We supply robotics kit to schools and university labs from a catalogue, and teachers keep asking for a small six-axis arm for the desk. Can you design one? I'd expect 3,000 a year. It has to be built for about 280 euros, motors and electronics included. It should have a 280 mm working radius and carry 250 g at the tool face. At full stretch it will be loaded one minute in ten at most. Empty, a joint should make a quarter turn within a second, and each joint needs at least 140° each way. It should come back to a taught point within a millimetre. Keep it under 1 kg, with a base inside 120 x 120 mm, not counting the supply plug.

Rooms are dry, but students aren't gentle. It must take a 10 N sideways knock at the tool and being turned by hand with the power off. I want no wires outside except the supply lead. A technician should be able to change a motor with hand tools. It runs from our 12 V, 5 A (60 W) adapter with a 5.5 x 2.1 barrel plug. It also takes our display controller (54 x 54 x 12.5 mm) and our lamp controller (24 x 24 x 14 mm), which should be near the tool. Both USB-C ports must stay reachable. Base and tool end take toy-brick connector pins on the 8 mm grid, and our bench plate has four M4 screws on a 43 mm square.

We're a plastics moulding shop with a small toolroom, so no more than two slides in any mould. Assembly is by hand, and we have no press for it.

The designer's answer:

**What the load does to each joint**

The load is 0.25 × 9.81 = 2.45 N. At 280 mm it puts 0.69 N·m on the shoulder, J2. The links add an estimated 0.75, so J2 holds about 1.45 N·m. The knock gives 10 × 0.28 = 2.8 N·m at J2. With the arm upright, the tool axis is 388 mm above the middle of J1's bearings, and the knock tilts them with 3.9 N·m.

**Six joints under a kilogram**

1. *Geared bus servos, one in each joint.* A 42 mm stepper weighs about 280 g, so three for J1 to J3 would take 840 g of the 1 kg before any gears. The large servos weigh 55 g and give 1.9 N·m at stall. I rate every servo at a third of stall.

| Joint | Needed, N·m | Rated / stall, N·m |
|---|---|---|
| J1 | friction and acceleration only | 0.65 / 1.9 |
| J2 | 1.45 | 0.65 / 1.9 |
| J3 | about 0.8 | 0.65 / 1.9 |
| J4 | 0.29 | 0.3 / 0.9 |
| J5 | 2.45 × 0.0465 = 0.11, plus the head's imbalance | 0.15 / 0.45 |
| J6 | near zero with the load on its axis | 0.15 / 0.45 |

   Heat follows torque squared, so J2 may hold the load at full reach for (0.65/1.45)² = 20 % of the time if it rests in between. The brief asks for 10 %.

2. *Links that step sideways.* They measure 110.4 + 96 + 73.2 = 279.6 mm from J2 to the tool axis. Forks would support both sides of a joint. But two 45 mm tubes folded to 140° only clear each other 22.5/tan 20° = 62 mm from the pivot. A 96 mm forearm with a fork that deep keeps 34 mm of tube, less than the 36 mm servo in it. Side by side, the links pass each other.

**Keeping knocks out of the gearboxes**

3. *Two thin-section bearings in every joint.* If the servo carried the link, 2.8 N·m on output bearings 10 mm apart would be 280 N on each, and their play would show at the tool. Instead, a turned aluminium coupling runs in two bearings: 30 × 37 × 4 at J1 to J3 and 25 × 32 × 4 at J4 to J6. Centres 4.3 mm apart and a 15° contact angle on a 33.5 mm ball circle give a 13.3 mm lever. That is 210 N per bearing, against the 950 N it bears. J1 tilts most, so its centres are 12 mm apart: 3.9 N·m over 21 mm is 185 N. The room between them holds a felt ring that drags on the coupling, because gravity doesn't keep J1's gears on one flank. The drag must beat 0.025 N·m from a desk 1° out of level and about 0.03 N·m as the arm stops from 10°/s in 0.2 s. At a friction of 0.3 that takes 0.055/(0.015 × 0.3) = 12 N on the coupling. Whether 3 mm felt squeezed to 2.5 mm gives it has to be tested.

4. *Preload by finger.* A ring nut on the coupling closes the inner rings until there is no play. A press fit in ABS would relax, and there is no press, so the outer rings are bonded. The bond at J2 sees 2,800/(π × 18.5² × 8) = 0.3 MPa. The horn has no centre screw; it floats on its spline, which carries torque only.

**A lead through a turning joint**

5. *A flat spiral.* The servos have no hollow shaft. Slip rings would add five bought units and wearing contacts. So a flat lead, 1 × 3.4 mm, lies on edge round the coupling's drum like a clock spring. At J1 to J3 it has three turns at a mean radius of 13 mm, 246 mm in all; at J4 and J5 it has two. It winds or opens but never twists. Silicone wedges clamp both ends, so no movement reaches a plug. No lead crosses J6.

6. *Stops for limp turning.* Lugs of 16° and 8° at J1, J4 and J5 meet at 180 − 12 = 168°, before the spiral runs out. At J2 the elbow meets the base first, at about 150°, or 144° over the display. At J3 the links touch at about 155°.

7. *A small board in each middle link.* It joins one lead to the next and feeds that link's servo, so no servo plug carries another joint's current.

**Shells that leave their moulds**

8. *ABS mouldings.* Sixteen shells per arm are 48,000 a year, too many to print or mill at this cost. Link walls are 2.2 mm with 0.6° draft; the base drum is 3 mm. Bodies open along the joint axes, and covers part near the tube's centre plane. The upper arm's middle cover is separate, because no core could leave a closed tube between two bends. No mould has more than two slides.

9. *A tall shoulder on a stiff foot.* J2 lies 171.6 mm up. At 140° the elbow needs 62 + 22.5 + 110.4 × cos 40° = 169 mm to pass over the display's hood; with J2 40 mm lower it would meet the hood's corners at about 133°. The shoulder stands on a 3.6 mm plate with two gussets, since the whole arm tilts it.

**Base and head round the given modules**

10. The power board lies under the J1 servo, which keeps the drum 86.6 mm wide. The gap is 1.7 mm, so only flat parts go there, and a notch clears the motor cover. The display sits in a 58 mm hood.

11. The lamp controller sits in the head opposite the tool flange, with a 13.2 × 7.2 mm USB window beside it.

12. The board makes 7.4 V at 5 A for the servos and 5 V at 1.2 A for the controllers: 37 + 6 = 43 W of the adapter's 60. The controllers keep running if a blocked arm pulls the servo rail down.

13. Without a stop button, students could only pull the supply plug. So a red one, 14 mm across, stands on the left of the base. It latches and turns the servo converter off, with no program between. Its switch sits on the power board and needs no lead, and the slide that forms the display's USB-C window also cores its hole. When the servo rail is dead, a relay closes a 3.3 Ω resistor across it, and the motors brake the arm as it sinks. A second push lets the button out and wakes the servos, while the controllers have been running all along. So the control must then hold each joint where it stands, until someone starts the program again at the display; that function isn't in the model yet.

**Making**

- Shells, floor, flange and stop button: injection-moulded ABS.
- Couplings and ring nuts: 6061-T6, turned and threaded; the couplings are also drilled and tapped, and those with a lead slot are milled. Moulded threads would creep under preload.
- J1 bearing spacer: turned aluminium tube.
- Lead wedges: die-cut silicone sheet.
- Boards: FR4, etched and assembled.
- Bought: servos, bearings, shims, felt strip, controllers, stop switch, leads, plugs, screws and inserts.

**Assembly**

1. Set the floor's inserts; fit the power board, then the display with its board.
2. Screw the J1 servo into the housing. Wedge the lead, put the lower bearing and the spacer on the coupling, tuck the felt ring into the spacer with glue, add the upper bearing, run down the nut and wind the lead.
3. Push this into the neck and onto the horn while the bond is wet, so that it cures in line. Drive the horn screws, close the base and push the stop button onto its switch.
4. Screw on the next link (the shoulder needs a driver with a 120 mm blade), fit its servo, joint and link board, and close its covers. Repeat up to the head.
5. Fit the wrist board and lamp controller in the head's cover, close it and add the flange.

To change a servo, open its cover, take off the next link and undo the horn screws in the coupling's cup. At J1 to J3 and J5, pull the coupling's wedge, part the spiral's turns and reach the deck screws through its slot with a thin driver. The bearings stay in their shell. At J1, pull the stop button off first, so that the housing can lift.

**Check**

- Radius 280 mm: met, 279.6 rounded.
- 250 g: met on torque, 1.45 of 1.9 N·m at J2. J4 is almost at its rating, and a long gripper will overload J4 and J5.
- Loaded one minute in ten: to be tested. It holds on the estimate if J2's root-mean-square torque is under 0.49 N·m for the rest of the time; full reach takes 0.75 even empty. Left stretched out between loads, J2 would average √(0.1 × 1.45² + 0.9 × 0.75²) = 0.85 N·m, over its rating, so the control has to fold the arm or J2 needs a stronger servo.
- Quarter turn in a second, empty: top speed is 160°/s; to be tested. Loaded at full reach, J2 manages about a quarter of that. Empty there, it manages 160 × (1 − 0.75/1.9) = 97°/s, so 90° can take 0.9 s; starting and stopping have still to be added.
- 140° each way: met. Over the display, J2 needs its axis 169 mm up and has it at 171.6; it reaches about 144° there and 150° elsewhere, and J3 about 155°. The price of the tall shoulder is that the arm reaches less far at desk height.
- Return within 1 mm: not shown, 0.97 mm on the estimate; to be tested. One encoder step is 0.09°, or 0.43 mm at 280 mm. A step at each of J2 to J4 makes 0.43 + 0.26 + 0.11 = 0.8 mm, J5 adds 0.07 with the tool turned sideways, and J1's 0.43 mm at right angles to that brings it to 0.97 mm. Gear backlash of 0.5° would be 2.4 mm, and at J1 gravity doesn't take it up. So the control brings each joint to a taught point from the same side, the last 2° at 10°/s, and the felt ring keeps J1's gears on that flank. That leaves 0.03 mm for the flexing of the shells and the servos' control, which is too little: J1 and J2 need finer encoders.
- 10 N knock: bearings (210 of 950 N) and bond (0.3 MPa, where acrylic on ABS holds several) have margin; shells and gears to be tested. Depending on the pose, the knock exceeds the stall torque of J1 or J2 (2.8 against 1.9 N·m) or J5 (0.47 against 0.45), and that joint gives way. J1 holds no weight, so its servo's case only slides in between two cheeks, and two screws keep it still. At an estimated 200 N each they hold 2 × 200 × 0.3 × 0.013 = 1.6 N·m, against 0.65 rated. J1 gives way only at 1.9 N·m, so at full reach any knock above 1.6/0.28 = 5.7 N, and so the 10 N one, can turn the case by the 0.04 mm between the cheeks. That is 0.4 mm at the tool, and with the encoder steps √(0.87² + (0.43 + 0.41)²) = 1.2 mm, which is over the millimetre. A moulding that leaves 0.1 mm there makes the shift alone 1 mm. The taught points then have to be checked. This miss stays open until J1's cheeks grip the case, as those at J2 and J3 do.
- Under 1 kg: met, 930 g: 895 g of pieces, and about 35 g of leads and parts on the boards.
- Base inside 120 × 120 mm: met, 93 × 97 with the stop button.
- 12 V, 60 W adapter: met for steady work, 43 W before converter losses. Momentary peaks of 7 A on the servo rail would make it 58 W, or 64 W at 90 % efficiency, so the converter limits them to 6 A: (44.4 + 6)/0.9 = 56 W; to be tested.
- Controllers, USB-C, brick pins, bench plate: met, with seats 54.2 and 24.3 mm wide, USB windows of 7.5 × 28 and 13.2 × 7.2 mm, 4.9 mm pin holes on the 8 mm grid and M4 inserts on a 43 mm square.
- No outside wires: met. Turning by hand: stops provided, but with the power off the resistor makes the motors brake the hand too, which loads the gears; to be tested.
- Motor change with hand tools: provided for; to be tested.
- Two slides, no press: met. Housing, shoulder body and both head shells take two, the rest fewer; bearings are bonded and inserts set hot.
- 280 euros at 3,000 a year: not costed. Moulded shells, catalogue servos and standard bearings serve it, but parts, moulds and assembly time have to be priced before release.

Trade-offs I accept: the 0.5 mm seams are unsealed. A worn bearing costs its bonded shell. What I don't accept: a hard pull takes the stop button off its stem, since the housing has to lift past it; the supply plug still stops the arm. The button needs a catch that only a tool releases.

Another weakness isn't settled: there are no brakes, so the arm sags without power, and after the stop button too. The resistor makes the motors brake it, but how fast it sinks with 250 g has to be tested. That test holds up the release.

design.py (build123d, millimetres) builds the pieces and their assembly, and ends with product, the parts list, where each made piece names the folder of its shop programs. Its other words: bodies: what moves as one, the first standing still; joins: how the copies of a body hold; joints: a tree, each at 0 in the pose drawn; stops: copies that meet at the end of a range; cables: drawn only; order: each copy with the way it comes from, and how far; show: about six seconds of the product at work; stands: false if it is held, hung or bolted down; mounted: what a wall, door or bench holds; carries: the load of its use; yearly: how many are made in a year; spec: the ratings, loads, sizes and flows of such a product; drives: what moves each axis; tools: tool points with their payload. Part 1 of 3:

FILE: design.py
"""Six-axis desktop arm: 280 mm working radius, 250 g payload, one bus servo in each moulded shell."""
import functools
import math
from types import SimpleNamespace as Sizes

from build123d import *


# ---------------------------------------------------------------- axes
SHOULDER_Z, UPPER_L, FORE_L, WRIST_L = 171.6, 110.4, 96, 73.2  # so high that the elbow passes over the display's hood with J2 at 140 degrees
NECK_Z = 71  # the J1 seam
POSE = (19, -10.5, -89, 100.5, 55, 0)
LIMIT = (165, 165, 165, 165, 165, 175)
SPEED = 160

# ---------------------------------------------------------------- shells
# Each cover parts from its body along the tube, where the mould parts
WALL, DRAFT = 2.2, 0.6
SLOPE = math.tan(math.radians(DRAFT))
BEND, CROTCH = 8.5, 5  # radius of a bend's centre line, and of the blend in its inner corner
SEAM, COVER_GAP = 0.5, 0.2  # between links, and between the ends of covers
RIB, BOSS_D, WELL_D, WELL_FLOOR = 1.3, 4.4, 6.4, 2.2
SPIGOT, SPIGOT_PLAY = (3.4, 0.8), 0.2  # on a boss, to locate the cover: diameter and height
HEAD_HOLE, SCREW_HOLE, PILOT, PILOT_DEPTH = 4.2, 2.3, 1.6, 6.5
SUNK_HEAD = 4.48  # ISO 10642, M2
FINE = Sizes(head=3.6, hole=1.9, pilot=1.3, boss=3.6, floor=1.2, depth=7)  # the same for the wrist cover's 1.7 mm screws
MARK, MARK_ANGLES = (0.7, 4, 0.3), (180, 270, 90, 270, 90, 180)  # zero marks: width, length, depth; and where they lie round each joint
# A link lies along x; its hubs point to -z and its covers lie on +z, above `rim`.
# A hub: its place along the link, the tube's radius there, the seam's distance from the tube's axis, the mouth's radius.
SHOULDER = Sizes(hubs=[Sizes(x=0, r=22.5, depth=32.5, mouth=22.2)], end=SHOULDER_Z - NECK_Z, ring=6.6, rim=2)
UPPER = Sizes(hubs=[Sizes(x=0, r=22.5, depth=32.5, mouth=22.2), Sizes(x=UPPER_L, r=22.5, depth=32.5, mouth=21.5)], end=None, rim=3)
FORE = Sizes(hubs=[Sizes(x=0, r=21.2, depth=32.5, mouth=20.9), Sizes(x=FORE_L, r=19.6, depth=32.5, mouth=19.1)], end=None, rim=2)
WRIST = Sizes(hubs=[Sizes(x=0, r=19, depth=32.1, mouth=18.75)], end=33, ring=16, rim=0.5)
HEAD = Sizes(hubs=[Sizes(x=0, r=19, depth=32.5, mouth=18.65)], end=WRIST_L - WRIST.end, ring=10.5, rim=0.5)
HEAD_FACE, HEAD_BLEND, HEAD_CORNER, HEAD_EDGE = 26, 4, 4, 0.8
UPPER_SPLITS, FORE_SPLIT = (24, 70), 20
SHOULDER_RIBS, UPPER_RIBS, FORE_RIBS, CROSS_RIB_TOP = (40.5,), (34, 56), (28, 58), -12.5  # cross ribs; the first of each link ties the posts of its board
DRIVER_HOLE = 3.4  # in the ends of shoulder and head, in line with the disc's screws that lie under the rim
UPPER_LOW_SCREWS = [(x, y) for x in (-5.2, 5.2) for y in (-12, 12)]
SERVO_BOSS = (27.2, 18)  # cover screws beside a large servo: from its axis, and across
UPPER_HIGH_SCREWS = [(UPPER_L - SERVO_BOSS[0], s * SERVO_BOSS[1]) for s in (-1, 1)]
UPPER_TAB_SCREWS = [(x, y) for x in (UPPER_SPLITS[0] - 3.5, UPPER_SPLITS[1] + 3.5) for y in (-16.8, 16.8)]
UPPER_TIP = Sizes(z=-0.5, seat=19.7, tab=(12.6, 18.4))  # the screw in the end of the upper arm, from J3
SHOULDER_SCREWS = [(x, s * SERVO_BOSS[1]) for x in (SERVO_BOSS[0], SHOULDER.end - 28) for s in (-1, 1)] + [(-14.5, 0)]
GUSSET = Sizes(y=16.6, t=1.6, length=16, top=9.6)  # two in the shoulder, which carry the plate's upper half
FORE_ELBOW_SCREWS = [(0, -13.5), (0, 13.5)]
FORE_COVER_SCREWS = [(x, s * y) for x, y in ((FORE_RIBS[0], 16.3), (FORE_L + 9, 10.5)) for s in (-1, 1)]
WRIST_SCREWS, WRIST_SIDE_SCREW, WRIST_LUG = [(-13.9, -5.5), (-13.9, 5.5)], 14, 1.7
WRIST_INSERT = Sizes(thread=1.6, d=2.6, length=2)  # in the J5 deck, for the side screw
WRIST_PAD = (5, WRIST_SIDE_SCREW - 2.3, WRIST_SIDE_SCREW + 2.2)  # on the lug: width, bottom and top
HEAD_POSTS = [(14.3, 0), (0, 14.3)]  # in the cover, for the wrist board
HEAD_LIPS, EAR_FLOOR = (90, 145, 215, 270), 1.6  # ribs that locate the head's cover, and the floor of its wells

# ---------------------------------------------------------------- joints
# A joint's z runs from the servo to the next link and is 0 at the seam; its x runs along the servo's case.
# Each joint runs on two bearings, back to back. Their outer rings lie on a shim or spacer and are bonded into the shell; a nut on the coupling
# preloads the inner rings. The servo's horn has no centre screw: it floats on its spline, which so takes torque and nothing else.
# A knock of 10 N at full reach puts 2.8 N m on the pair at J2: about 210 N on each bearing, which bears 950, and 0.3 MPa on the bond.
BEARING_B, SEAT_BEADS, BOND = 4, 12, 0.12  # BOND: the bond line round an outer ring
PLAY, GRIP, CRUSH = 0.2, 0.04, 0.3  # of a moulded fit, of a plug in its socket, and of a servo between its cheeks
BOSS_PLAY, BOSS_LAND, BEAD = 0.1, 1.4, 2  # of a servo's boss in the deck, the length of that pilot, and the round edge of a cheek or rib
COLLAR_WALL, MOUNT_BOSS, CHEEK_ROOT = 1.6, 6.6, -5  # under the deck of a large servo: round its pilot and its screws; where its cheeks start
DIAGONALS = (45, 135, 225, 315)
# races: the bearings' lower faces; barrel: the moulding round them; deck: its underside; grip: of the horn's screws; notch: the lead's slot in the deck;
# exit: where the lead leaves the coupling; turns and coil: the lead's spiral with the joint at zero, and its length.
LARGE = Sizes(bore=30, od=37, races=(-8.1, -3.8), barrel=42.8, horn_z=-13, horn_d=20, horn_t=2.5, horn_pcd=14, hub=5.4, drum=18.4, grip=7.5, cup=19.5,
              pcd=24.5, thread=2.5, pitch=0.45, angles=(25, 155, 205, 335), peg=180, peg_d=3.5, top=3.2, plate=WALL, deck=-15.4, notch=14.9, exit=7, turns=3, coil=246)
SMALL = Sizes(bore=25, od=32, races=(-8.8, -4.5), barrel=37.6, horn_z=-12, horn_d=12, horn_t=2.2, horn_pcd=8.5, hub=3.9, drum=12.4, grip=6, cup=15,
              pcd=20.5, thread=2, pitch=0.4, angles=(30, 150, 210, 330), peg=270, peg_d=2.5, top=3, plate=WALL, deck=-17.1, notch=12.4, exit=8.25, turns=2, coil=125)
DRAG_H = 7  # of the felt ring in J1's spacer; it stays clear of the inner rings
DROP, SPACER, SHIM_WALL, SHOULDER_PLATE = 8, (36.9, 35), 1, 3.6  # J1 bears the whole arm's tilting moment: its servo lies deeper, and its bearings further apart
TURRET = Sizes(**vars(LARGE) | dict(races=(LARGE.races[0] - DROP, -4.1), barrel=41.6, horn_z=LARGE.horn_z - DROP, deck=LARGE.deck - DROP,
                                    angles=DIAGONALS, top=SHOULDER.ring - SHOULDER_PLATE, plate=SHOULDER_PLATE))
NECK = Sizes(**vars(SMALL) | dict(horn_z=-11.4, deck=-WRIST.ring, top=HEAD.ring - WALL, angles=(30, 150, 270), peg=210))  # J5 reaches through the head's collar
ROLL = Sizes(**vars(SMALL) | dict(top=2.5, angles=DIAGONALS, peg=292.5, turns=0))  # no lead crosses J6
SIZE = [TURRET, LARGE, LARGE, SMALL, NECK, ROLL]
NUT = Sizes(pitch=0.5, height=2.8, wall=2.5, relief=(0.8, 0.35), under=0.3)  # relief: width and depth; it starts so far under the upper bearing's face
THREAD_ALLOWANCE = 0.06  # a coupling's thread is cut so much under its diameter (6g): the bearings slide over it, and the nut runs by hand
LAND = (1, 0.2)  # of a shoulder or nut, so that it touches only an inner ring: width and height
SPOOL = Sizes(flange=0.8, room=4.1, gap=0.4)  # the flange over the lead's spiral, the spiral's height, and the gap to the beads
HORN_SPIGOT = Sizes(height=0.8, play=0.05)  # centres a coupling in its horn
TAP_DEPTH, DRILL_DEPTH, PEG_H, HORN_PLAY = 4.6, 5.6, 2, 0.2  # HORN_PLAY: round the horn's screws
WASHER = (6, 0.5)  # captive on the screws of the large discs
# Lugs inside the seams of J1, J4 and J5 meet 3 degrees past the range. At J2 and J3 other links meet first.
STOP = Sizes(fixed=16, moving=8, height=2.6, rim=1.2, mouths={0: SHOULDER.hubs[0].r, 3: WRIST.hubs[0].mouth, 4: HEAD.hubs[0].r})
LEAD_D, LEAD_R = 1, 4  # the flat leads, 3.4 wide with four cores: their thickness and their bends
COIL_PITCH, COIL_EASE = 1.3, 120  # between a spiral's turns, and the angle in which each end leaves them
SLOT, WEDGE = (13.2, 4), Sizes(t=2, over=0.4, groove=(6.2, 0.6))  # a plug passes the slot in deck and coupling; a wedge then clamps the lead in it
BESIDE = (-35, -31.3, -31.3, -28.5, -28)  # the lead's level beside each servo, where it turns to the deck
CARD = Sizes(size=17, t=1, z=-11, edge=1, post=(2.3, 3.8), stay=(5, 9), mouth=8)  # a link's board; its edge lies in two posts, under two stays of the cover
CARDS = {1: Pos(SHOULDER_RIBS[0], 7, CARD.z) * Rot(0, 0, 90), 2: Pos(UPPER_RIBS[0], 0, CARD.z) * Rot(0, 0, -90),
         3: Pos(FORE_RIBS[0], 0, CARD.z) * Rot(0, 0, -90), 4: Pos(0, -9.75, -14.5) * Rot(0, 0, 180)}  # the middle of its lower edge; -y faces the incoming lead
# A connector: the plug's width, thickness and length; the same of its socket; and how far the plug stands out.
LOOM_PLUG = Sizes(size=(12.9, 3.2, 14), shell=(15.7, 4.4, 9.9), out=7.6, poles=4, pitch=3)  # Molex Micro-Fit
BUS_PLUG = Sizes(size=(9.6, 4, 8), shell=(11.2, 5.6, 6.8), out=2, poles=3, pitch=2.5)
SMALL_PLUG = Sizes(size=(7.6, 3.6, 5), shell=(9.2, 5.2, 3.8), out=2, poles=3, pitch=2)  # JST PH
WRIST_PLUG = Sizes(size=(6.6, 2.4, 4.2), shell=(8.2, 3.4, 4.3), out=1.5, poles=4, pitch=1.25)  # Hirose DF13
HEAD_PLUG = Sizes(size=(5.4, 2.4, 4.2), shell=(6.9, 3.4, 4.3), out=1.5, poles=3, pitch=1.25)  # Hirose DF13
LEAD_PLUG = Sizes(size=(9.6, 1.4, 6), shell=(12, 2, 7.6), out=1.5, poles=4, pitch=2)  # Molex Pico-Lock
STUB_PLUG = Sizes(size=(6, 1.4, 5), shell=(8.2, 2, 6.1), out=1.5, poles=3, pitch=1.5)  # Molex Pico-Lock
LEAD_PINS, SERVO_PINS = "GND DATA +5V BUS", "GND BUS DATA"  # from pin 1, at every socket of a joint's lead and of a servo's; BUS is the 7.4 V
# Large servo, 45.2 x 24.7 x 35: case from its mounting face back, raised gear and motor covers.
BIG = Sizes(mount=-4.7, nose=10.1, tail=35.1, w=24.7, h=29, step=23, front=1.5, back=4.5, boss_d=20, gear=(16, 14), screws=[(8.3, -10.25), (8.3, 10.25)], socket=(32.6, 5.2, 26))
# Micro servo, 23.2 x 12.1 x 28 over the spline, and mini servo, 36 x 15 x 29; depths count from the horn's face.
MICRO = Sizes(nose=6.1, tail=17.1, w=12.1, boss=3, boss_d=12, top=6.5, ears=(10.5, 12.5), h=28.5, ear=5.8, hole=3.4, across=3.5, socket=(10, 23.5))
MINI = Sizes(**vars(MICRO) | dict(nose=7.5, tail=28.5, w=15, boss_d=14, h=29, across=4.5, socket=(20, 24)))
CASE = [BIG, BIG, BIG, MINI, MICRO, MICRO]
EAR_POST = Sizes(length=6, flats=4)  # M2 hexagon standoff, between the J5 servo's near ear and its deck

# ---------------------------------------------------------------- base
DRUM_R, DRUM_BOTTOM, DRUM_TOP, DRUM_EDGE, DRUM_WALL, FLARE_R = 43.3, 4, 62, 5, 3, 10
HOOD_W, HOOD_FRONT, HOOD_WALL, HOOD_BLEND, ROOF = 58, -53.3, 1.25, 8, 1.85
CHIN = (11, 8.5)  # depth and top of the floor's lip under the display
BASE_SCREWS = [(x, y) for x in (-21.5, 21.5) for y in (-21.5, 21.5)]
BASE_WELL, POST_TOP, POST_D = 7, 34, 6.4
PITCH, SLOT_Y, SIDE_PINS, TOP_PINS = 2.54, -38.5, 15, 8  # pin sockets at 2.54 pitch
SLOT_PLAY = (0.6, 0.5)  # along and across a slot, so that a square-cornered plug goes in
DISPLAY = Sizes(size=54, corner=4, depth=12.5, z=33, face=-53, screen=(41, 31), buttons=(7.5, 4.5, 11.6, -21.8), screws=[(-9, 8), (9, -18)])
PLINTH_R, FLOOR_T = 38, 3
BENCH_INSERT = Sizes(thread=4, d=5, length=6)  # four M4 threads under the posts, for a stand or bench
BRICK_D, BRICK_MOUTH, BRICK_GRID, BRICK_H = 4.9, (6.2, 0.8), 8, 7  # toy-brick (LEGO Technic) connector pin
FLOOR_PINS = [(i * BRICK_GRID, j * BRICK_GRID) for a, b in ((1, 3), (3, 1)) for i in (-a, a) for j in (-b, b)]
BOARD_T, POWER_Z, POWER_R, POWER_SPAN = 1.6, 13, 39.6, (-32.5, 17.5)
POWER_SCREWS = [(-33, 0), (33, 0), (0, -29)]
POWER_NOTCH = (14, 5.5)  # for the J1 servo's motor cover: width, and where it starts
JACK_AT, JACK_ANGLE, JACK_AXIS, JACK_SLOT = (-32.7, -19.6), 230, 6.5, 10  # socket for a 5.5 x 2.1 barrel plug
JACK_PINS, JACK_PIN_D = [(0, -13.7), (0, -7.7), (4.7, -10.7)], 1.6  # across the socket, and from its mouth
# Stop button. Its switch: the body's front, side and length, the stem's side and length. The button, counted from that front:
# the neck's diameter and start, the head's diameter, underside and thickness. Last, the hole in the drum.
STOP_KEY = Sizes(at=(-31.5, 7), body=(8, 12), stem=(3, 7), neck=(6, 3.5), head=(14, 15.3, 2.7), hole=7)
LOOM_AT, BUS_AT, LINK_AT = (22.5, 10.5), (31.5, -9), (-29, 14.8)  # sockets on the power board
LOOM_PIN_D, LOOM_PEGS = 1.02, Sizes(at=[(-7.5, -1.96), (7.5, -1.96)], d=1.27)  # holes of the 3.0 pitch socket (Molex Micro-Fit)
IO_SIZE, IO_Y, IO_GRIP, IO_LINK = (53, 52), -35.6, 18, (-9.5, 1)  # board behind the display
SOCKET_DEPTH, SOCKET_REACH, BUS_HEADER_Y = 8.5, 26.9, -4.5

# ---------------------------------------------------------------- head and flange
LED = Sizes(size=24, corner=3, depth=14, proud=0.6, window=20, pitch=4, lamp=2.9, screw=(0, 1))
WRIST_BOARD = Sizes(r=16.6, t=1, z=HEAD_FACE + LED.proud - LED.depth, sockets=[((2, 9.5), 0), ((-10, 9.5), 45)], pins=(8.5, 0))
BUS_HEADER = Sizes(count=15, bar=2.54, pin=6)  # two rows each; the LED module lies flat on its board, and takes a low header
LED_HEADER = Sizes(count=5, bar=1.5, pin=3.5)
USB_WINDOW = (13.2, 7.2)  # in the head's end, for a USB-C plug's overmould of 12.35 x 6.5
TOOL_PINS = [Sizes(count=5, angle=270, reach=15.4), Sizes(count=4, angle=180, reach=15.8)]  # signal pins at the head's side, expansion socket at its end
TOOL_BUS = Sizes(z=4.2, reach=18.1, flange=0.8, catch=15.9, barb=0.5)  # snap-in socket for a gripper's servo, in the head's end
FLANGE_R, FLANGE_H = 19, 14
FLANGE_PINS = [(0, 0), (BRICK_GRID, 0), (-BRICK_GRID, 0), (0, BRICK_GRID), (0, -BRICK_GRID)]
FLANGE_PCD, TOOL_INSERT = 28, Sizes(thread=2.5, d=3.5, length=4)  # four M2.5 threads
KNURL = 0.2  # a heat-set insert's hole is so much smaller than the insert

ADD, CUT = Mode.ADD, Mode.SUBTRACT
HERE, FLIP = Location(), Rot(180, 0, 0)
FOOT = (Align.CENTER, Align.CENTER, Align.MIN)


def frame(origin, x, z):
    return Plane(origin, x_dir=x, z_dir=z).location


def polar(d, angles):
    return [(d / 2 * math.cos(math.radians(a)), d / 2 * math.sin(math.radians(a))) for a in angles]


def ear_holes(case):
    """In a mini or micro servo's near ear, and in its far one."""
    return [[(x, s * case.across) for s in (-1, 1)] for x in (-case.nose - case.hole, case.tail + case.hole)]


EAR_NEAR, EAR_FAR = ear_holes(MICRO)
EAR_Z = SMALL.horn_z - MICRO.ears[0]
# Where each joint lies in the link that holds its servo (OUT), and in the link that it turns (IN).
ALONG_X = frame((0, 0, 0), (0, 1, 0), (1, 0, 0))
OUT = [frame((0, 0, NECK_Z), (0, 1, 0), (0, 0, 1)),
       frame((0, 0, -SHOULDER.hubs[0].depth), (1, 0, 0), (0, 0, -1)),
       frame((UPPER_L, 0, -UPPER.hubs[1].depth), (-1, 0, 0), (0, 0, -1)),
       frame((FORE_L, 0, -FORE.hubs[1].depth), (-1, 0, 0), (0, 0, -1)),
       frame((WRIST.end, 0, 0), (0, 0, -1), (1, 0, 0)),
       frame((0, 0, -HEAD.hubs[0].depth), (1, 0, 0), (0, 0, -1))]
IN = [frame((SHOULDER.end, 0, 0), (0, 0, 1), (-1, 0, 0)),
      *(frame((0, 0, -link.hubs[0].depth), (-1, 0, 0), (0, 0, 1)) for link in (UPPER, FORE, WRIST)),
      frame((HEAD.end, 0, 0), (0, -1, 0), (-1, 0, 0)),
      HERE]
JACK = Pos(*JACK_AT, POWER_Z + BOARD_T + JACK_AXIS) * Rot(0, 0, JACK_ANGLE) * ALONG_X  # z out of the socket's mouth
KEY = Pos(*STOP_KEY.at, POWER_Z + BOARD_T + STOP_KEY.body[0] / 2) * Rot(0, 0, 180) * ALONG_X  # z out along the stop switch's stem
FRONT = frame((0, 0, DISPLAY.z), (1, 0, 0), (0, -1, 0))  # z towards the user


# ---------------------------------------------------------------- features
def pins(spots, d, root, tip, mode=ADD, on=HERE, draft=DRAFT):
    """Round bosses or holes, d across at the tip and drafted towards the root."""
    height = abs(tip - root)
    radii = (d / 2 + height * math.tan(math.radians(draft)), d / 2)[::1 if tip > root else -1]
    with Locations(*[on * Pos(x, y, min(root, tip)) for x, y in spots]):
        if draft:
            Cone(*radii, height, align=FOOT, mode=mode)
        else:
            Cylinder(d / 2, height, align=FOOT, mode=mode)


def holes(spots, d, start, end, on=HERE):
    pins(spots, d, start, end, CUT, on, draft=0)


def cored(spots, d, mouth, floor, mode=CUT, on=HERE):
    """Drafted holes for screws, pins and inserts, d across at 2 mm from the mouth."""
    pins(spots, d - 2 * (abs(floor - mouth) - 2) * SLOPE, mouth + math.copysign(1, mouth - floor), floor, mode, on)


def insert_holes(spots, size, face):
    """Drafted holes under a face, at their size half way down the insert, with room below it for the melt."""
    pins(spots, size.d - KNURL - (size.length + 2.4) * SLOPE, 1, -size.length - 1.2, CUT, face)


def ribs(spots, size, root, tip, mode=ADD, on=HERE, corner=0, draft=DRAFT):
    """Ribs or pockets, `size` at the tip and drafted towards the root. A spot is (x, y) or (x, y, angle)."""
    height = abs(tip - root)
    grow = height * math.tan(math.radians(draft))
    with BuildSketch() as outline:
        if corner:
            RectangleRounded(size[0] + 2 * grow, size[1] + 2 * grow, corner + grow)
        else:
            Rectangle(size[0] + 2 * grow, size[1] + 2 * grow)
    rib = extrude(outline.sketch, height, taper=draft, mode=Mode.PRIVATE)
    add([on * Pos(s[0], s[1], root) * Rot(0, 0, sum(s[2:])) * Rot(0 if tip > root else 180, 0, 0) * rib for s in spots], mode=mode)


def blocks(spots, size, start, end, mode=ADD, on=HERE, corner=0):
    ribs(spots, size, start, end, mode, on, corner, draft=0)


def turned(points, mode=ADD, on=HERE):
    """A profile of (radius, z), revolved about z."""
    with BuildSketch(Plane.XZ) as profile:
        Polygon(*points, align=None)
    add(on * revolve(profile.sketch, Axis.Z, mode=Mode.PRIVATE), mode=mode)


def pin_slot(count):
    return count * PITCH + SLOT_PLAY[0], PITCH + SLOT_PLAY[1]


def zero_mark(joint, radius, side):
    """A groove from the seam, on the servo's link (side -1) or on the next (side 1)."""
    ribs([(radius - MARK[2] + 1, 0)], (2, MARK[0]), 0, side * MARK[1], CUT, (IN if side > 0 else OUT)[joint] * Rot(0, 0, MARK_ANGLES[joint]))


def lug(radii, width, angle, root, tip, mode=ADD, on=HERE):
    """A drafted piece of a ring, `width` degrees wide."""
    with BuildSketch() as outline:
        Circle(radii[1])
        Circle(radii[0], mode=CUT)
        Polygon((0, 0), *polar(4 * radii[1], (-width / 2, width / 2)), align=None, mode=Mode.INTERSECT)
    add(on * Pos(0, 0, root) * Rot(0, 0, angle) * Rot(0 if tip > root else 180, 0, 0) * extrude(outline.sketch, abs(tip - root), taper=DRAFT, mode=Mode.PRIVATE), mode=mode)


# ---------------------------------------------------------------- skins
# A ring is a circle's nine control points; the first number points to the outside of the bend.
RING = [(1, 0), (1, 1), (0, 1), (-1, 1), (-1, 0), (-1, -1), (0, -1), (1, -1), (1, 0)]
ARC = (1, math.sqrt(0.5), 1)


def band(rings, quarters=range(4)):
    """Faces from ring to ring: ruled between two, or bent through a quarter circle, with the mitre as the second of three."""
    along = ARC if len(rings) == 3 else (1, 1)
    return [Face.make_bezier_surface([ring[2 * q:2 * q + 3] for ring in rings], [[a * b for b in ARC] for a in along]) for q in quarters]


def bend_rings(hub, way, wall=0, bend=BEND, widest=-BEND):
    """Mouth, end of the bend, mitre and start of the bend, for a tube that leaves the hub towards `way` in x."""
    r, bottom = hub.r - wall, SEAM / 2 - hub.depth
    drafted = lambda z: r - (hub.r - hub.mouth) * max(0, (z - widest) / (bottom - widest))
    rings = [[], [], [], []]
    for out, side in RING:
        z = out * r
        blend = bend + out * (r if out > 0 else bend - CROTCH)
        for ring, level in zip(rings, (bottom, z - blend, z)):
            ring.append((hub.x - way * out * drafted(level), side * drafted(level), level))
        rings[3].append((hub.x + way * (blend - z), side * r, z))
    return rings


def closed(faces):
    """The solid inside these faces, with flat lids on their open ends."""
    open_shell = Shell(faces)
    rims = [e for e in open_shell.edges() if sum(any(e.is_same(k) for k in f.edges()) for f in open_shell.faces()) == 1]
    return Solid(Shell([*faces, *(Face(w) for w in Wire.combine(rims))]))


def link_skin(link, wall=0):
    """The outside of a link, or with `wall` the inside of its covers."""
    ends = [bend_rings(hub, way, wall) for hub, way in zip(link.hubs, (1, -1))]
    r = link.hubs[0].r - wall
    far = [(link.end - SEAM / 2, side * r, out * r) for out, side in RING] if link.end else ends[1][3]
    return closed([f for rings in ends for f in band(rings[:2]) + band(rings[1:])] + band([ends[0][3], far]))


@functools.cache
def head_skin():
    """A barrel along z that blends into the stem on both sides."""
    hub, inner, outer = HEAD.hubs[0], (1, 2), (0, 3)
    low = bend_rings(hub, 1, bend=HEAD_BLEND, widest=0)
    high = [[(x, y, -z) for x, y, z in ring] for ring in bend_rings(Sizes(x=0, r=hub.r, depth=HEAD_FACE + SEAM / 2, mouth=hub.mouth), 1, bend=HEAD_BLEND, widest=0)]
    waist = [(-out * hub.r, side * hub.r, 0) for out, side in RING]
    faces = []
    for rings, up in ((low, 1), (high, -1)):
        mouth = [(HEAD.end - SEAM / 2, side * hub.r, up * out * hub.r) for out, side in RING]
        faces += band(rings[:2]) + band(rings[1:], inner) + band([rings[3], mouth], inner) + band([rings[1], waist], outer)
        for k in (2, 6):
            arc = Edge.make_bezier(*(ring[k] for ring in rings[1:]), weights=list(ARC))
            faces.append(Face(Wire([arc, *(Edge.make_line(ring[k], waist[k]) for ring in rings[1::2])])))
    return closed(faces)


def ring_face(link, z=0):
    """The inner face of the plate in a link's round end; it leans by the draft."""
    return link.end - link.ring + z * SLOPE


def cover_zone(link, start=-50, end=200, lean=-1, corner=0):
    """What lies above the rim from start to end. The ends lean in (lean -1, a cover) or out (1, the body's opening)."""
    z0, z1 = link.rim, 40
    with BuildPart() as zone:
        with BuildSketch(Plane.XZ):
            Polygon((start - lean * z0 * SLOPE, z0), (end + lean * z0 * SLOPE, z0), (end + lean * z1 * SLOPE, z1), (start - lean * z1 * SLOPE, z1), align=None)
            if corner:
                fillet(vertices().group_by(Axis.Y)[0].sort_by(Axis.X)[-1], corner)
        extrude(amount=40, both=True)
    return zone.part


def trough(link, grow=0, inset=WALL):
    """The room along a body, open upwards."""
    first, last = link.hubs[0], link.hubs[-1]
    with BuildPart() as room:
        for x, r in ((0, first.r), (link.end or last.x, last.r)):
            r += grow - inset
            with BuildSketch(Plane.YZ.offset(x)):
                with BuildLine():
                    ThreePointArc((-r, 0), (0, -r), (r, 0))
                    Polyline((r, 0), (r + 6 * SLOPE, 6), (-r - 6 * SLOPE, 6), (-r, 0))
                make_face()
        loft(ruled=True)
        if link.end:
            split(bisect_by=Plane((ring_face(link) + grow, 0, 0), z_dir=(-1, 0, SLOPE)))
    return room.part


def hub_pocket(link, hub, floor, grow=0):
    """The room over a hub, down to its floor. It is narrower along the link, where the dome leans in over it."""
    dome = hub.r if link is HEAD else math.sqrt((hub.r + BEND) ** 2 - (link.rim + BEND) ** 2) - BEND
    with BuildPart() as pocket:
        for z in (floor - grow, 6):
            wider = grow + (z - link.rim) * max(SLOPE, (hub.r - hub.mouth) / hub.depth) - 1.9
            with BuildSketch(Plane((hub.x, 0, z))):
                Ellipse(hub.r + wider, dome + wider, rotation=90)
        loft(ruled=True)
    return pocket.part


def plain_room(link, servo, grow=0):
    """The inside of the body that holds servo number `servo` (from 0), before its ribs and bosses."""
    size = SIZE[servo]
    with BuildPart() as room:
        add(trough(link, grow))
        if link is not WRIST:
            pins([(0, 0)], size.barrel - 2 * grow, 0, size.deck + grow, CUT, OUT[servo])
            add(hub_pocket(link, link.hubs[-1], -link.hubs[-1].depth - size.deck, grow))
        if link in (UPPER, FORE, WRIST):
            add(hub_pocket(link, link.hubs[0], input_floor(link, servo), grow))
    return room.part


def input_floor(link, servo):
    return SIZE[servo - 1].top + WALL - link.hubs[0].depth


# ---------------------------------------------------------------- the two sides of a joint
def mount_z(joint):
    """Where a servo's boss enters its pilot: a large one's case lies on a collar there."""
    return SIZE[joint].horn_z + BIG.mount if CASE[joint] is BIG else SIZE[joint].deck


def seat_r(size, z):
    return size.od / 2 + BOND + (z - sum(size.races) / 2) * SLOPE


def bearing_chamber(joint):
    """The mouth of a servo's link: the bearings' seat, round beads that the lower one stops on, and the holes of the deck behind it.
    The lead's spiral lies on the deck, so no screw stands out of it. One pin of the mould forms the seat and the pilot of the servo's boss."""
    size, case = SIZE[joint], CASE[joint]
    deck, floor, mount, shoulder, pilot = size.deck, size.deck + WALL, mount_z(joint), size.races[0], case.boss_d + BOSS_PLAY
    with BuildPart() as chamber:
        turned([(0, floor), (seat_r(size, floor), floor), (seat_r(size, -0.8), -0.8), (seat_r(size, 0) + 0.6, 0), (0, 0)])
        pins(polar(size.od + 2 * BOND, [(k + 0.5) * 360 / SEAT_BEADS for k in range(SEAT_BEADS)]), BEAD, floor - 1, shoulder, CUT, draft=1)
        if size is NECK:
            pins([(-WRIST_SIDE_SCREW, 0)], WRIST_INSERT.d - KNURL, floor + 1, deck - 0.5, draft=0)
            pins(EAR_NEAR, SCREW_HOLE, floor + 1, deck - 0.5, draft=0)
            pins(EAR_NEAR, SCREW_HOLE, floor + 0.2, floor - (SUNK_HEAD - SCREW_HOLE) / 2 - 0.1, draft=45)
        else:
            pins([(0, 0)], pilot, mount - 0.2, mount + 0.3, draft=45)
        pins([(0, 0)], pilot, floor + 1, mount - 1, draft=0)
        pins([(0, 0)], pilot + 1, floor + 1, mount + BOSS_LAND, draft=1.5)
        if size.turns:
            slot((0, size.notch), floor + 1, deck - 0.5)
        if case is BIG:
            blocks([(BIG.gear[0] / 2 + 0.3, 0)], (BIG.gear[0], BIG.gear[1] + 0.4), deck, mount - 1, corner=3)
            pins(BIG.screws, SCREW_HOLE, floor + 1, mount - 1, draft=0)
            pins(BIG.screws, HEAD_HOLE, floor + 1, mount + WALL, draft=1.5)
    return OUT[joint] * chamber.part


def slot(at, start, end, mode=ADD):
    with BuildSketch(Plane((*at, min(start, end)))) as outline:
        SlotOverall(*SLOT)
    extrude(outline.sketch, abs(end - start), mode=mode)


def fixed_stop(joint):
    """On the mouth of the servo's link."""
    lug((seat_r(SIZE[joint], 0), STOP.mouths[joint] - STOP.rim - PLAY), STOP.fixed, 0, -1, STOP.height, on=OUT[joint])


def disc_seat(joint, mouth):
    """The mouth of the link that a joint turns: the disc's seat with its spigot and peg, screw holes, the hole for the lead's plug,
    and the lug that meets the stop."""
    size = SIZE[joint]
    top, spigot, through = size.top, (size.cup - PLAY) / 2, size.top + size.plate + 0.8
    with BuildPart() as seat:
        pins([(0, 0)], 2 * (mouth - WALL), -1, top)
        if joint in STOP.mouths:
            pins([(0, 0)], 2 * (mouth - STOP.rim), -1, STOP.height + 0.4)
            lug((size.od / 2 + 0.2, mouth), STOP.moving, 180, top + 0.1, -1.1, CUT)
        turned([(0, top - 1.6), (spigot - 0.4, top - 1.6), (spigot, top - 1.2), (spigot, top + 1), (0, top + 1)], CUT)
        holes(polar(size.pcd, [size.peg]), size.peg_d - PLAY, top + 1, top - PEG_H)
        pins([(0, 0)], size.cup - 3.6, top - 3, through)
        ribs([(0, size.exit / 2)], (5, size.exit + 3 * LEAD_D), top - 3, through, corner=1)
        pins(polar(size.pcd, size.angles), size.thread + 0.3, top - 1, through, draft=0.5 if size.plate > WALL else 0)
    return IN[joint] * seat.part


def end_screws(joint):
    """(y, z) of the disc's screws in the round end of the shoulder (joint 0) or the head (4)."""
    return [tuple((IN[joint] * Pos(x, y)).position)[1:] for x, y in polar(SIZE[joint].pcd, SIZE[joint].angles)]


def driver_holes(link, joint):
    r = link.hubs[0].r
    with BuildPart() as access:
        pins([(y, z) for y, z in end_screws(joint) if z < link.rim], DRIVER_HOLE, -r - 1, 7 - r, on=ALONG_X)
    return access.part


def screw_bosses(link, spots, d=BOSS_D):
    """In a body's room: bosses up to the rim."""
    pins(spots, d, -32, link.rim, CUT)


def boss_heads(link, spots, depth=PILOT_DEPTH):
    """On a body's bosses: the spigot and the pilot hole."""
    pins(spots, SPIGOT[0], link.rim - 0.5, link.rim + SPIGOT[1], draft=8)
    cored(spots, PILOT, link.rim + SPIGOT[1], link.rim - depth)


def spigot_seats(link, spots):
    pins(spots, SPIGOT[0] + SPIGOT_PLAY, link.rim - 1, link.rim + SPIGOT[1] + 0.1, CUT, draft=8)


def ties(link, spots, width=BOSS_D, top=0):
    """In a body's room: what joins each boss to the nearest wall, at its full width or by a rib."""
    angles = [math.degrees(math.atan2(y, x - min(max(x, 0), link.end or link.hubs[1].x))) for x, y in spots]
    ribs([(x + dx, y + dy, a) for (x, y), (dx, dy), a in zip(spots, polar(12, angles), angles)], (12, width), -32, link.rim + top, CUT)


def tall_bosses(link, spots):
    """In a body's room: bosses on a hub's floor, tied to the wall. They are cored from below."""
    ties(link, spots, RIB - 0.2, -6)
    screw_bosses(link, spots, BOSS_D + 0.8)


def core_out(link, spots, floor):
    pins(spots, 2.4, floor - WALL - 1, link.rim - PILOT_DEPTH - 1.5, CUT)


def cheeks(width, span, root, depth):
    """A cross rib whose notch takes a servo's case, and its torque. The notch's floor is z = 0; the case crushes its round edges, whose tips lead it in."""
    edge, r = (width - CRUSH + BEAD) / 2, BEAD / 2
    with BuildPart() as rib:
        ribs([(0, 0)], (RIB, span), root, depth)
        ribs([(0, 0)], (6, 2 * edge), depth + 1, 0, CUT)
        for side in (-1, 1):
            turned([(0, root), (r - root * SLOPE, root), (r - (depth - 1) * SLOPE, depth - 1), (r / 2, depth), (0, depth)], on=Pos(0, side * edge))
    return rib.part


def servo_seat(joint):
    """In a body's room: the collar and two bosses that a large servo lies on, and the cheeks at its tail."""
    deck, mount = SIZE[joint].deck, mount_z(joint)
    pins([(0, 0)], BIG.boss_d + BOSS_PLAY + 2 * COLLAR_WALL, deck + 1, mount, CUT, OUT[joint])
    pins(BIG.screws, MOUNT_BOSS, deck + 1, mount, CUT, OUT[joint])
    width = BIG.w if joint else BIG.w + CRUSH + GRIP  # J1 holds no weight: its case slides in, and its screws keep it still
    add(OUT[joint] * Pos(SERVO_BOSS[0], 0, mount) * FLIP * cheeks(width, 50, mount - CHEEK_ROOT, 10), mode=CUT)


def ear_bosses(joint):
    """In a body's room: the bosses under both ears of a mini or micro servo."""
    for spots in ear_holes(CASE[joint]):
        pins(spots, BOSS_D, -10, EAR_Z, CUT, OUT[joint])
        cored(spots, PILOT, EAR_Z, EAR_Z + 5.6, ADD, OUT[joint])


def cross_ribs(places):
    """In a body's room: ribs across the tube."""
    ribs([(x, 0) for x in places], (RIB, 50), -25, CROSS_RIB_TOP, CUT)


CARD_POSTS = [(s * (CARD.size / 2 - CARD.edge + CARD.post[0] / 2), 0) for s in (-1, 1)]


def card_guides(link, body):
    """In a body's room: two grooved posts, into which the link's board slides from above."""
    on, groove = CARDS[body], (CARD.size + PLAY, CARD.t + PLAY)
    top = link.rim - on.position.Z
    ribs(CARD_POSTS, CARD.post, -14, top, CUT, on)
    ribs([(0, 0)], groove, top + 1, 0, ADD, on)
    ribs([(0, 0)], groove, top + 0.1, top - 0.6, ADD, on, draft=45)


def card_stays(body):
    """In a cover's room: two ribs that keep the link's board down."""
    ribs([(s * CARD.stay[1], 0) for s in (-1, 1)], (CARD.stay[0], RIB), CARD.size + 18, CARD.size + 0.1, CUT, CARDS[body])


def cover(link, room, screws, start=-50, end=200, screw=Sizes(head=HEAD_HOLE, hole=SCREW_HOLE, floor=WELL_FLOOR)):
    """A cover cut from the link's skin; its screws sit at the bottom of wells."""
    with BuildPart() as part:
        add(link_skin(link))
        add(cover_zone(link, start, end), mode=Mode.INTERSECT)
        add(room, mode=CUT)
        if screws:
            pins(screws, screw.head, 30, link.rim + screw.floor, CUT)
            holes(screws, screw.hole, link.rim - 1, link.rim + 3)
        if screws and screw is not FINE:
            spigot_seats(link, screws)
    return part.part


def cover_room(link, screws, well=WELL_D, card=None):
    with BuildPart() as room:
        add(link_skin(link, WALL))
        if card:
            card_stays(card)
        if screws:
            pins(screws, well, 30, link.rim - 1, CUT)
    return room.part


# ---------------------------------------------------------------- base
def base_block(drum, hood, top, edge):
    """Drum and hood as one drafted block with a rounded top edge."""
    with BuildPart() as block:
        with BuildSketch(Plane.XY.offset(DRUM_BOTTOM)):
            base_outline(drum, hood, HOOD_FRONT - 12)
        extrude(amount=top - DRUM_BOTTOM)
        draft(faces().filter_by(Axis.Z, reverse=True), Plane.XY.offset(DRUM_BOTTOM), DRAFT)
        fillet(edges().group_by(Axis.Z)[-1].sort_by(Axis.Y)[1:], edge)
    return block.part


def base_outline(drum, hood, front):
    Circle(drum)
    Rectangle(hood, -front, align=(Align.CENTER, Align.MAX))
    fillet(vertices().filter_by_position(Axis.Y, front + 1, -1), HOOD_BLEND + (HOOD_W - hood) / 2)


def flare(inset, top, mode):
    """The neck's hollow curve, from the roof up to `top`."""
    centre = Vector(SHOULDER.hubs[0].r + FLARE_R, DRUM_TOP + FLARE_R)
    radius = FLARE_R + inset
    upper = Vector(centre.X - math.sqrt(radius ** 2 - (centre.Y - top) ** 2), top)
    lower = Vector(centre.X, centre.Y - radius)
    with BuildSketch(Plane.XZ) as profile:
        with BuildLine():
            RadiusArc(lower, upper, radius)
            Polyline(upper, (0, top), (0, lower.Y - 1), (lower.X, lower.Y - 1), lower)
        make_face()
    revolve(profile.sketch, Axis.Z, mode=mode)


def hood_face():
    return Plane((0, HOOD_FRONT, DRUM_BOTTOM), z_dir=(0, 1, -SLOPE))


def side_openings(side):
    """In one side of the hood: the slot of a pin socket; on the right the speaker's grooves, on the left the window of USB-C and key."""
    on = frame((side * HOOD_W / 2, 0, DISPLAY.z), (0, 1, 0), (side, 0, 0))
    with BuildPart() as openings:
        ribs([(SLOT_Y, 0)], pin_slot(SIDE_PINS)[::-1], 3, -2.5, on=on, corner=0.5)
        if side > 0:
            ribs([(SLOT_Y - 9.5, (k - 5) * PITCH) for k in range(11)], (6, 1.1), 3, -0.7, on=on)
            ribs([(SLOT_Y + 4.5, 0)], (1.1, SIDE_PINS * PITCH - 2), 3, -0.7, on=on)
        else:
            ribs([(SLOT_Y - 8.3, 0)], (7.5, 28), 3, -2.5, on=on, corner=1.5)
    return openings.part


def jack_opening(width=JACK_SLOT):
    """A slot from the housing's rim up to the supply plug. A tongue of the floor closes it under the plug."""
    drop = POWER_Z + BOARD_T + JACK_AXIS - DRUM_BOTTOM + 1
    with BuildPart() as opening:
        with BuildSketch(Plane(JACK)):
            with BuildLine():
                ThreePointArc((-width / 2, 0), (0, width / 2), (width / 2, 0))
                Polyline((width / 2, 0), (width / 2 + 2 * drop * SLOPE, -drop), (-width / 2 - 2 * drop * SLOPE, -drop), (-width / 2, 0))
            make_face()
        extrude(amount=9)
    return opening.part


def jack_tongue():
    top = POWER_Z + BOARD_T + JACK_AXIS - JACK_SLOT / 2
    inner, lean = DRUM_R - DRUM_WALL - 0.5, (top - DRUM_BOTTOM) * SLOPE
    with BuildPart() as tongue:
        turned([(inner, DRUM_BOTTOM), (DRUM_R, DRUM_BOTTOM), (DRUM_R - lean, top), (inner + lean, top)])
        add(jack_opening(JACK_SLOT - 0.4), mode=Mode.INTERSECT)
    return tongue.part


def board_grips(root, tip, mode):
    """Two forks that take an edge of the board behind the display."""
    ribs([(s * IO_GRIP, IO_Y - BOARD_T / 2 + k * (BOARD_T + RIB + 2 * PLAY) / 2) for s in (-1, 1) for k in (-1, 1)], (6, RIB), root, tip, mode)


@functools.cache
def make_base_housing():
    ceiling = DRUM_TOP - ROOF
    with BuildPart() as room:
        add(base_block(DRUM_R - DRUM_WALL, HOOD_W - 2 * HOOD_WALL, ceiling, DISPLAY.corner - 0.5))
        flare(ROOF, DRUM_TOP + 3, ADD)
        pins([(0, 0)], TURRET.barrel, 0, TURRET.deck, CUT, OUT[0])
        pins(BASE_SCREWS, BASE_WELL + 3.4, DRUM_TOP + 4, POST_TOP - 1.5, CUT)
        pins(BASE_SCREWS, POST_D + 0.1, POST_TOP - 2, POST_TOP, draft=0)
        servo_seat(0)
        ribs([(*at, a) for a in (0, 180, *DIAGONALS) for at in polar(2 * 32, [a])], (24, RIB), DRUM_TOP + 4, NECK_Z + TURRET.deck + 1, CUT)
        board_grips(DRUM_TOP, ceiling - 4.5, CUT)
    with BuildPart() as housing:
        add(base_block(DRUM_R, HOOD_W, DRUM_TOP, DRUM_EDGE))
        flare(0, NECK_Z - SEAM / 2, ADD)
        add(room.part, mode=CUT)
        split(bisect_by=hood_face())
        ribs([(0, HOOD_FRONT)], (HOOD_W + 4, 2 * CHIN[0] + 0.2), DRUM_BOTTOM - 1, CHIN[1] + 0.1, CUT)
        add(bearing_chamber(0), mode=CUT)
        pins(BASE_SCREWS, BASE_WELL - 0.6, NECK_Z, POST_TOP + WALL, CUT)
        holes(BASE_SCREWS, 3.2, POST_TOP - 1, POST_TOP + WALL + 1)
        blocks([(0, SLOT_Y)], pin_slot(TOP_PINS), DRUM_TOP + 1, ceiling - 1, CUT, corner=0.5)
        with BuildSketch(Plane((0, HOOD_FRONT, DRUM_TOP - 0.8))):  # thumb scoop over the display
            SlotOverall(26, 12)
        with BuildSketch(Plane((0, HOOD_FRONT, DRUM_TOP + 0.2))):
            SlotOverall(35, 21)
        loft(mode=CUT)
        add([side_openings(1), side_openings(-1), jack_opening()], mode=CUT)
        pins([(0, 0)], STOP_KEY.hole, 14, 5, CUT, KEY)  # cored by the left slide
        fixed_stop(0)
        zero_mark(0, SHOULDER.hubs[0].r + 0.1, -1)
    return housing.part

@functools.cache
def make_base_floor():
    deck = DISPLAY.z - DISPLAY.size / 2
    with BuildPart() as floor:
        with BuildSketch(Plane.XY.offset(DRUM_BOTTOM)):
            base_outline(DRUM_R - DRUM_WALL - 0.15, HOOD_W - 2 * HOOD_WALL - 0.3, HOOD_FRONT + CHIN[0] - 1)
        extrude(amount=deck - DRUM_BOTTOM, taper=DRAFT)
        pins([(0, 0)], 2 * PLINTH_R, DRUM_BOTTOM + 1, 0, draft=3)
        pins([(0, 0)], 2 * (PLINTH_R - WALL), deck + 1, FLOOR_T, CUT, draft=3)
        with BuildSketch(Plane.XZ.offset(-HOOD_FRONT)):  # the chin: the hood's round lower corners, and the display's cradle
            with Locations((0, DRUM_BOTTOM + 10)):
                RectangleRounded(HOOD_W - 0.1, 20, DRUM_EDGE)
            with Locations((0, DISPLAY.z)):
                RectangleRounded(DISPLAY.size + PLAY, DISPLAY.size, DISPLAY.corner, mode=CUT)
            split(bisect_by=Plane((0, CHIN[1], 0), z_dir=(0, -1, 0)))
        extrude(amount=-CHIN[0])
        add(jack_tongue())
        ribs([(0, 0, 45), (0, 0, 135)], (2 * PLINTH_R - 3, RIB), 1, deck + 3)
        pins(FLOOR_PINS, BRICK_D + 3, 1, BRICK_H)
        pins(BASE_SCREWS, POST_D - 0.1, 1, POST_TOP)
        pins(BASE_SCREWS, 2 * BENCH_INSERT.d, 1, BENCH_INSERT.length + 3.4)
        pins(POWER_SCREWS, BOSS_D, 1, POWER_Z)
        board_grips(DRUM_BOTTOM + 0.5, deck + 5, ADD)
        blocks([(s * IO_GRIP, IO_Y - BOARD_T / 2) for s in (-1, 1)], (4, BOARD_T + 1), DRUM_BOTTOM + 0.5, DISPLAY.z - IO_SIZE[1] / 2)
        cored(FLOOR_PINS, BRICK_D, 0, BRICK_H + 0.5)
        holes(FLOOR_PINS, BRICK_MOUTH[0], -1, BRICK_MOUTH[1])
        cored(BASE_SCREWS, 2.3, POST_TOP, POST_TOP - 9)
        pins(BASE_SCREWS, 3.2, -1, POST_TOP - 10.5, CUT)
        insert_holes(BASE_SCREWS, BENCH_INSERT, FLIP)
        cored(POWER_SCREWS, PILOT, POWER_Z, POWER_Z - 7)
    return floor.part


def make_stop_button():
    """Pushed onto the switch's stem from outside, once the housing is on."""
    (neck, inner), (head, under, thick) = STOP_KEY.neck, STOP_KEY.head
    with BuildPart() as button:
        pins([(0, 0)], neck, under + 1, inner)
        turned([(0, under), (head / 2, under), (head / 2, under + thick - 0.8), (head / 2 - 0.8, under + thick), (0, under + thick)])
        blocks([(0, 0)], [STOP_KEY.stem[0] - GRIP] * 2, inner - 1, STOP_KEY.stem[1], CUT)
        pins([(0, 0)], 2.4, inner, under, CUT)
    return button.part


# ---------------------------------------------------------------- shoulder
def gussets():
    face = ring_face(SHOULDER)
    with BuildPart() as pair:
        ribs([(face + 0.5 - GUSSET.length / 2, s * GUSSET.y) for s in (-1, 1)], (GUSSET.length, GUSSET.t), -16, GUSSET.top)
        split(bisect_by=Plane((face - 2, 0, GUSSET.top), z_dir=(1, 0, -1)))
    return pair.part


@functools.cache
def make_shoulder_body():
    with BuildPart() as room:
        add(plain_room(SHOULDER, 1))
        servo_seat(1)
        ties(SHOULDER, SHOULDER_SCREWS[:4])
        ties(SHOULDER, SHOULDER_SCREWS[4:], RIB, -2)
        screw_bosses(SHOULDER, SHOULDER_SCREWS)
        cross_ribs(SHOULDER_RIBS)
        add(cover_zone(SHOULDER, end=ring_face(SHOULDER), lean=1))
        add(gussets(), mode=CUT)
        card_guides(SHOULDER, 1)
    with BuildPart() as body:
        add(link_skin(SHOULDER))
        add(room.part, mode=CUT)
        add([disc_seat(0, SHOULDER.hubs[0].r), bearing_chamber(1), driver_holes(SHOULDER, 0)], mode=CUT)
        boss_heads(SHOULDER, SHOULDER_SCREWS, 9)
        zero_mark(0, SHOULDER.hubs[0].r, 1)
        zero_mark(1, SHOULDER.hubs[0].mouth, -1)
    return body.part


@functools.cache
def make_shoulder_cover():
    return cover(SHOULDER, cover_room(SHOULDER, SHOULDER_SCREWS, card=1), SHOULDER_SCREWS, end=ring_face(SHOULDER) - COVER_GAP)


# ---------------------------------------------------------------- upper arm
def tip_screw_hole():
    with BuildPart() as hole:
        pins([(0, UPPER_TIP.z)], HEAD_HOLE - 0.2, UPPER_L + 26, UPPER_L + UPPER_TIP.seat, on=ALONG_X)
        pins([(0, UPPER_TIP.z)], SCREW_HOLE, UPPER_L + 21, UPPER_L + 17, on=ALONG_X, draft=0)
    return hole.part


@functools.cache
def make_upper_arm_body():
    with BuildPart() as room:
        add(plain_room(UPPER, 2))
        servo_seat(2)
        tall_bosses(UPPER, UPPER_LOW_SCREWS)
        cross_ribs(UPPER_RIBS)
        card_guides(UPPER, 2)
        ties(UPPER, UPPER_HIGH_SCREWS + UPPER_TAB_SCREWS)
        screw_bosses(UPPER, UPPER_HIGH_SCREWS + UPPER_TAB_SCREWS)
        add(cover_zone(UPPER))
    with BuildPart() as body:
        add(link_skin(UPPER))
        add(room.part, mode=CUT)
        add([disc_seat(1, UPPER.hubs[0].mouth), bearing_chamber(2), tip_screw_hole()], mode=CUT)
        boss_heads(UPPER, UPPER_LOW_SCREWS)
        boss_heads(UPPER, UPPER_HIGH_SCREWS + UPPER_TAB_SCREWS, 10)
        core_out(UPPER, UPPER_LOW_SCREWS, input_floor(UPPER, 2))
        zero_mark(1, UPPER.hubs[0].mouth, 1)
        zero_mark(2, UPPER.hubs[1].mouth, -1)
    return body.part


@functools.cache
def make_upper_arm_lower_cover():
    return cover(UPPER, cover_room(UPPER, UPPER_LOW_SCREWS), UPPER_LOW_SCREWS, end=UPPER_SPLITS[0] - COVER_GAP / 2)


@functools.cache
def make_upper_arm_middle_cover():  # a half of its own, since no core could leave a closed tube between two bends
    start, end = UPPER_SPLITS[0] + COVER_GAP / 2, UPPER_SPLITS[1] - COVER_GAP / 2
    with BuildPart() as room:
        add(cover_room(UPPER, [], card=2))
        ribs([(x, y) for x in (start + 0.5, end - 0.5) for y in (-19, 19)], (2, 10), 25, UPPER.rim - 1, CUT)
    with BuildPart() as part:
        add(cover(UPPER, room.part, [], start, end))
        ribs([(x + math.copysign(1, (start + end) / 2 - x), y) for x, y in UPPER_TAB_SCREWS], (7.6, 5.2), UPPER.rim, UPPER.rim + WELL_FLOOR, corner=0.5)
        holes(UPPER_TAB_SCREWS, SCREW_HOLE, UPPER.rim - 1, UPPER.rim + 3)
        spigot_seats(UPPER, UPPER_TAB_SCREWS)
    return part.part


def tip_pilot():
    with BuildPart() as hole:
        cored([(0, UPPER_TIP.z)], PILOT, UPPER_L + UPPER_TIP.tab[1], UPPER_L + UPPER_TIP.tab[0] - 0.5, ADD, ALONG_X)
    return hole.part


@functools.cache
def make_upper_arm_top_cover():
    with BuildPart() as tab:  # takes the end screw, and lies on the body's wall
        ribs([(UPPER_L + UPPER_TIP.tab[0] + 4, 0)], (8, 5), 16, UPPER_TIP.z - 2.6)
        add(link_skin(UPPER, WALL / 2), mode=Mode.INTERSECT)
        add(hub_pocket(UPPER, UPPER.hubs[1], -10) + cover_zone(UPPER), mode=Mode.INTERSECT)
    with BuildPart() as part:
        add(cover(UPPER, cover_room(UPPER, UPPER_HIGH_SCREWS), UPPER_HIGH_SCREWS, start=UPPER_SPLITS[1] + COVER_GAP / 2))
        add(tab.part)
        add(tip_pilot(), mode=CUT)
    return part.part


# ---------------------------------------------------------------- forearm
@functools.cache
def make_forearm_body():
    with BuildPart() as room:
        add(plain_room(FORE, 3))
        tall_bosses(FORE, FORE_ELBOW_SCREWS)
        cross_ribs(FORE_RIBS)
        card_guides(FORE, 3)
        ties(FORE, FORE_COVER_SCREWS[:2])
        ties(FORE, FORE_COVER_SCREWS[2:], RIB, -2)
        screw_bosses(FORE, FORE_COVER_SCREWS)
        ear_bosses(3)
        add(cover_zone(FORE))
    with BuildPart() as body:
        add(link_skin(FORE))
        add(room.part, mode=CUT)
        add([disc_seat(2, FORE.hubs[0].mouth), bearing_chamber(3)], mode=CUT)
        boss_heads(FORE, FORE_ELBOW_SCREWS)
        boss_heads(FORE, FORE_COVER_SCREWS, 9)
        core_out(FORE, FORE_ELBOW_SCREWS, input_floor(FORE, 3))
        fixed_stop(3)
        zero_mark(2, FORE.hubs[0].mouth, 1)
        zero_mark(3, FORE.hubs[1].mouth, -1)
    return body.part


@functools.cache
def make_forearm_elbow_cover():
    return cover(FORE, cover_room(FORE, FORE_ELBOW_SCREWS), FORE_ELBOW_SCREWS, end=FORE_SPLIT - COVER_GAP / 2)


@functools.cache
def make_forearm_cover():
    return cover(FORE, cover_room(FORE, FORE_COVER_SCREWS, card=3), FORE_COVER_SCREWS, start=FORE_SPLIT + COVER_GAP / 2)


# ---------------------------------------------------------------- wrist
@functools.cache
def make_wrist_body():
    front, cradle, tail = WRIST.end + NECK.horn_z - MICRO.top, WRIST.end + NECK.horn_z - MICRO.ears[0] + 1, -MICRO.tail - 0.3
    lips = [(cradle, s * (WRIST.hubs[0].r - WALL - 1)) for s in (-1, 1)]  # locate the cover
    with BuildPart() as room:
        add(plain_room(WRIST, 4))
        ribs([(front - 1.7, 0)], (4, MICRO.w + 0.6), 0, tail)
        add(Pos(cradle, 0, tail) * cheeks(MICRO.w, 44, input_floor(WRIST, 4) - 1 - tail, 10.5), mode=CUT)  # ends under the lead's slot
        ribs([(x, math.copysign(WRIST.hubs[0].r, y)) for x, y in lips], (RIB + 0.6, 8.4), -12, WRIST.rim, CUT)
        ribs([(x, 4.5) for x, _ in CARD_POSTS], (RIB, 8), -14, WRIST.rim - 2 - CARDS[4].position.Z, CUT, CARDS[4])  # tie the board's posts to the wall
        card_guides(WRIST, 4)
        ties(WRIST, WRIST_SCREWS, FINE.boss)
        screw_bosses(WRIST, WRIST_SCREWS, FINE.boss)
        cored(WRIST_SCREWS, FINE.pilot, WRIST.rim, WRIST.rim - FINE.depth, ADD)
        add(cover_zone(WRIST, end=ring_face(WRIST), lean=1))
    with BuildPart() as body:
        add(link_skin(WRIST))
        add(room.part, mode=CUT)
        ribs(lips, (RIB + 0.3, 1.4), WRIST.rim - 1, WRIST.rim + 2)
        add([disc_seat(3, WRIST.hubs[0].mouth), bearing_chamber(4)], mode=CUT)
        fixed_stop(4)
        zero_mark(3, WRIST.hubs[0].mouth, 1)
        zero_mark(4, WRIST.hubs[0].r, -1)
    return body.part


WRIST_LUG_X = ring_face(WRIST) - 0.2 - WRIST_LUG


def wrist_side_hole():
    with BuildPart() as hole:
        pins([(0, WRIST_SIDE_SCREW)], FINE.head, -14, WRIST_LUG_X, on=ALONG_X, draft=0.5)
        pins([(0, WRIST_SIDE_SCREW)], FINE.hole, 0, ring_face(WRIST) + 1, on=ALONG_X, draft=0)
    return hole.part


@functools.cache
def make_wrist_cover():
    low, high = WRIST_PAD[1:]
    with BuildPart() as room:
        add(cover_room(WRIST, WRIST_SCREWS, FINE.head + 2, card=4))
        ribs([(WRIST_LUG_X + WRIST_LUG / 2 - 0.2, 0)], (WRIST_LUG, 7), 20, low, CUT)
    with BuildPart() as part:
        add(cover(WRIST, room.part, WRIST_SCREWS, end=ring_face(WRIST) - COVER_GAP, screw=FINE))
        with BuildSketch(Plane.XZ):  # the lug's face lies on the collar
            Polygon((WRIST_LUG_X + 1, low), (ring_face(WRIST, low), low), (ring_face(WRIST, high), high), (WRIST_LUG_X + 1, high), align=None)
        extrude(amount=WRIST_PAD[0] / 2, both=True)
        add(wrist_side_hole(), mode=CUT)
    return part.part


# ---------------------------------------------------------------- head and flange
HEAD_EAR = -HEAD.hubs[0].depth - EAR_Z + MICRO.ears[1] - MICRO.ears[0]  # the back of the J6 servo's ears


@functools.cache
def make_head_body():
    lips = polar(2 * (HEAD.hubs[0].r - WALL - 0.6), HEAD_LIPS)
    with BuildPart() as room:
        add(plain_room(HEAD, 5))
        add(cover_zone(HEAD, end=ring_face(HEAD), lean=1, corner=HEAD_CORNER))
        ear_bosses(5)
        ribs([((EAR_NEAR[0][0] + EAR_FAR[0][0]) / 2, 0)], (36, DRIVER_HOLE), 0, -(NECK.pcd + DRIVER_HOLE) / 2)  # the driver's way between the bosses
        ties(HEAD, lips, RIB)
    with BuildPart() as body:
        add(head_skin())
        add(room.part, mode=CUT)
        ribs([(*at, a) for at, a in zip(lips, HEAD_LIPS)], (1.5, RIB + 0.3), -HEAD.hubs[0].depth - SMALL.deck - 1, HEAD.rim + 2)
        add([disc_seat(4, HEAD.hubs[0].r), bearing_chamber(5), driver_holes(HEAD, 4)], mode=CUT)
        zero_mark(4, HEAD.hubs[0].r, 1)
        zero_mark(5, HEAD.hubs[0].mouth, -1)
    return body.part


def head_side(angle, z):
    """A frame on the head's axis whose z points out through the wall."""
    return Rot(0, 0, angle) * Pos(0, 0, z) * ALONG_X
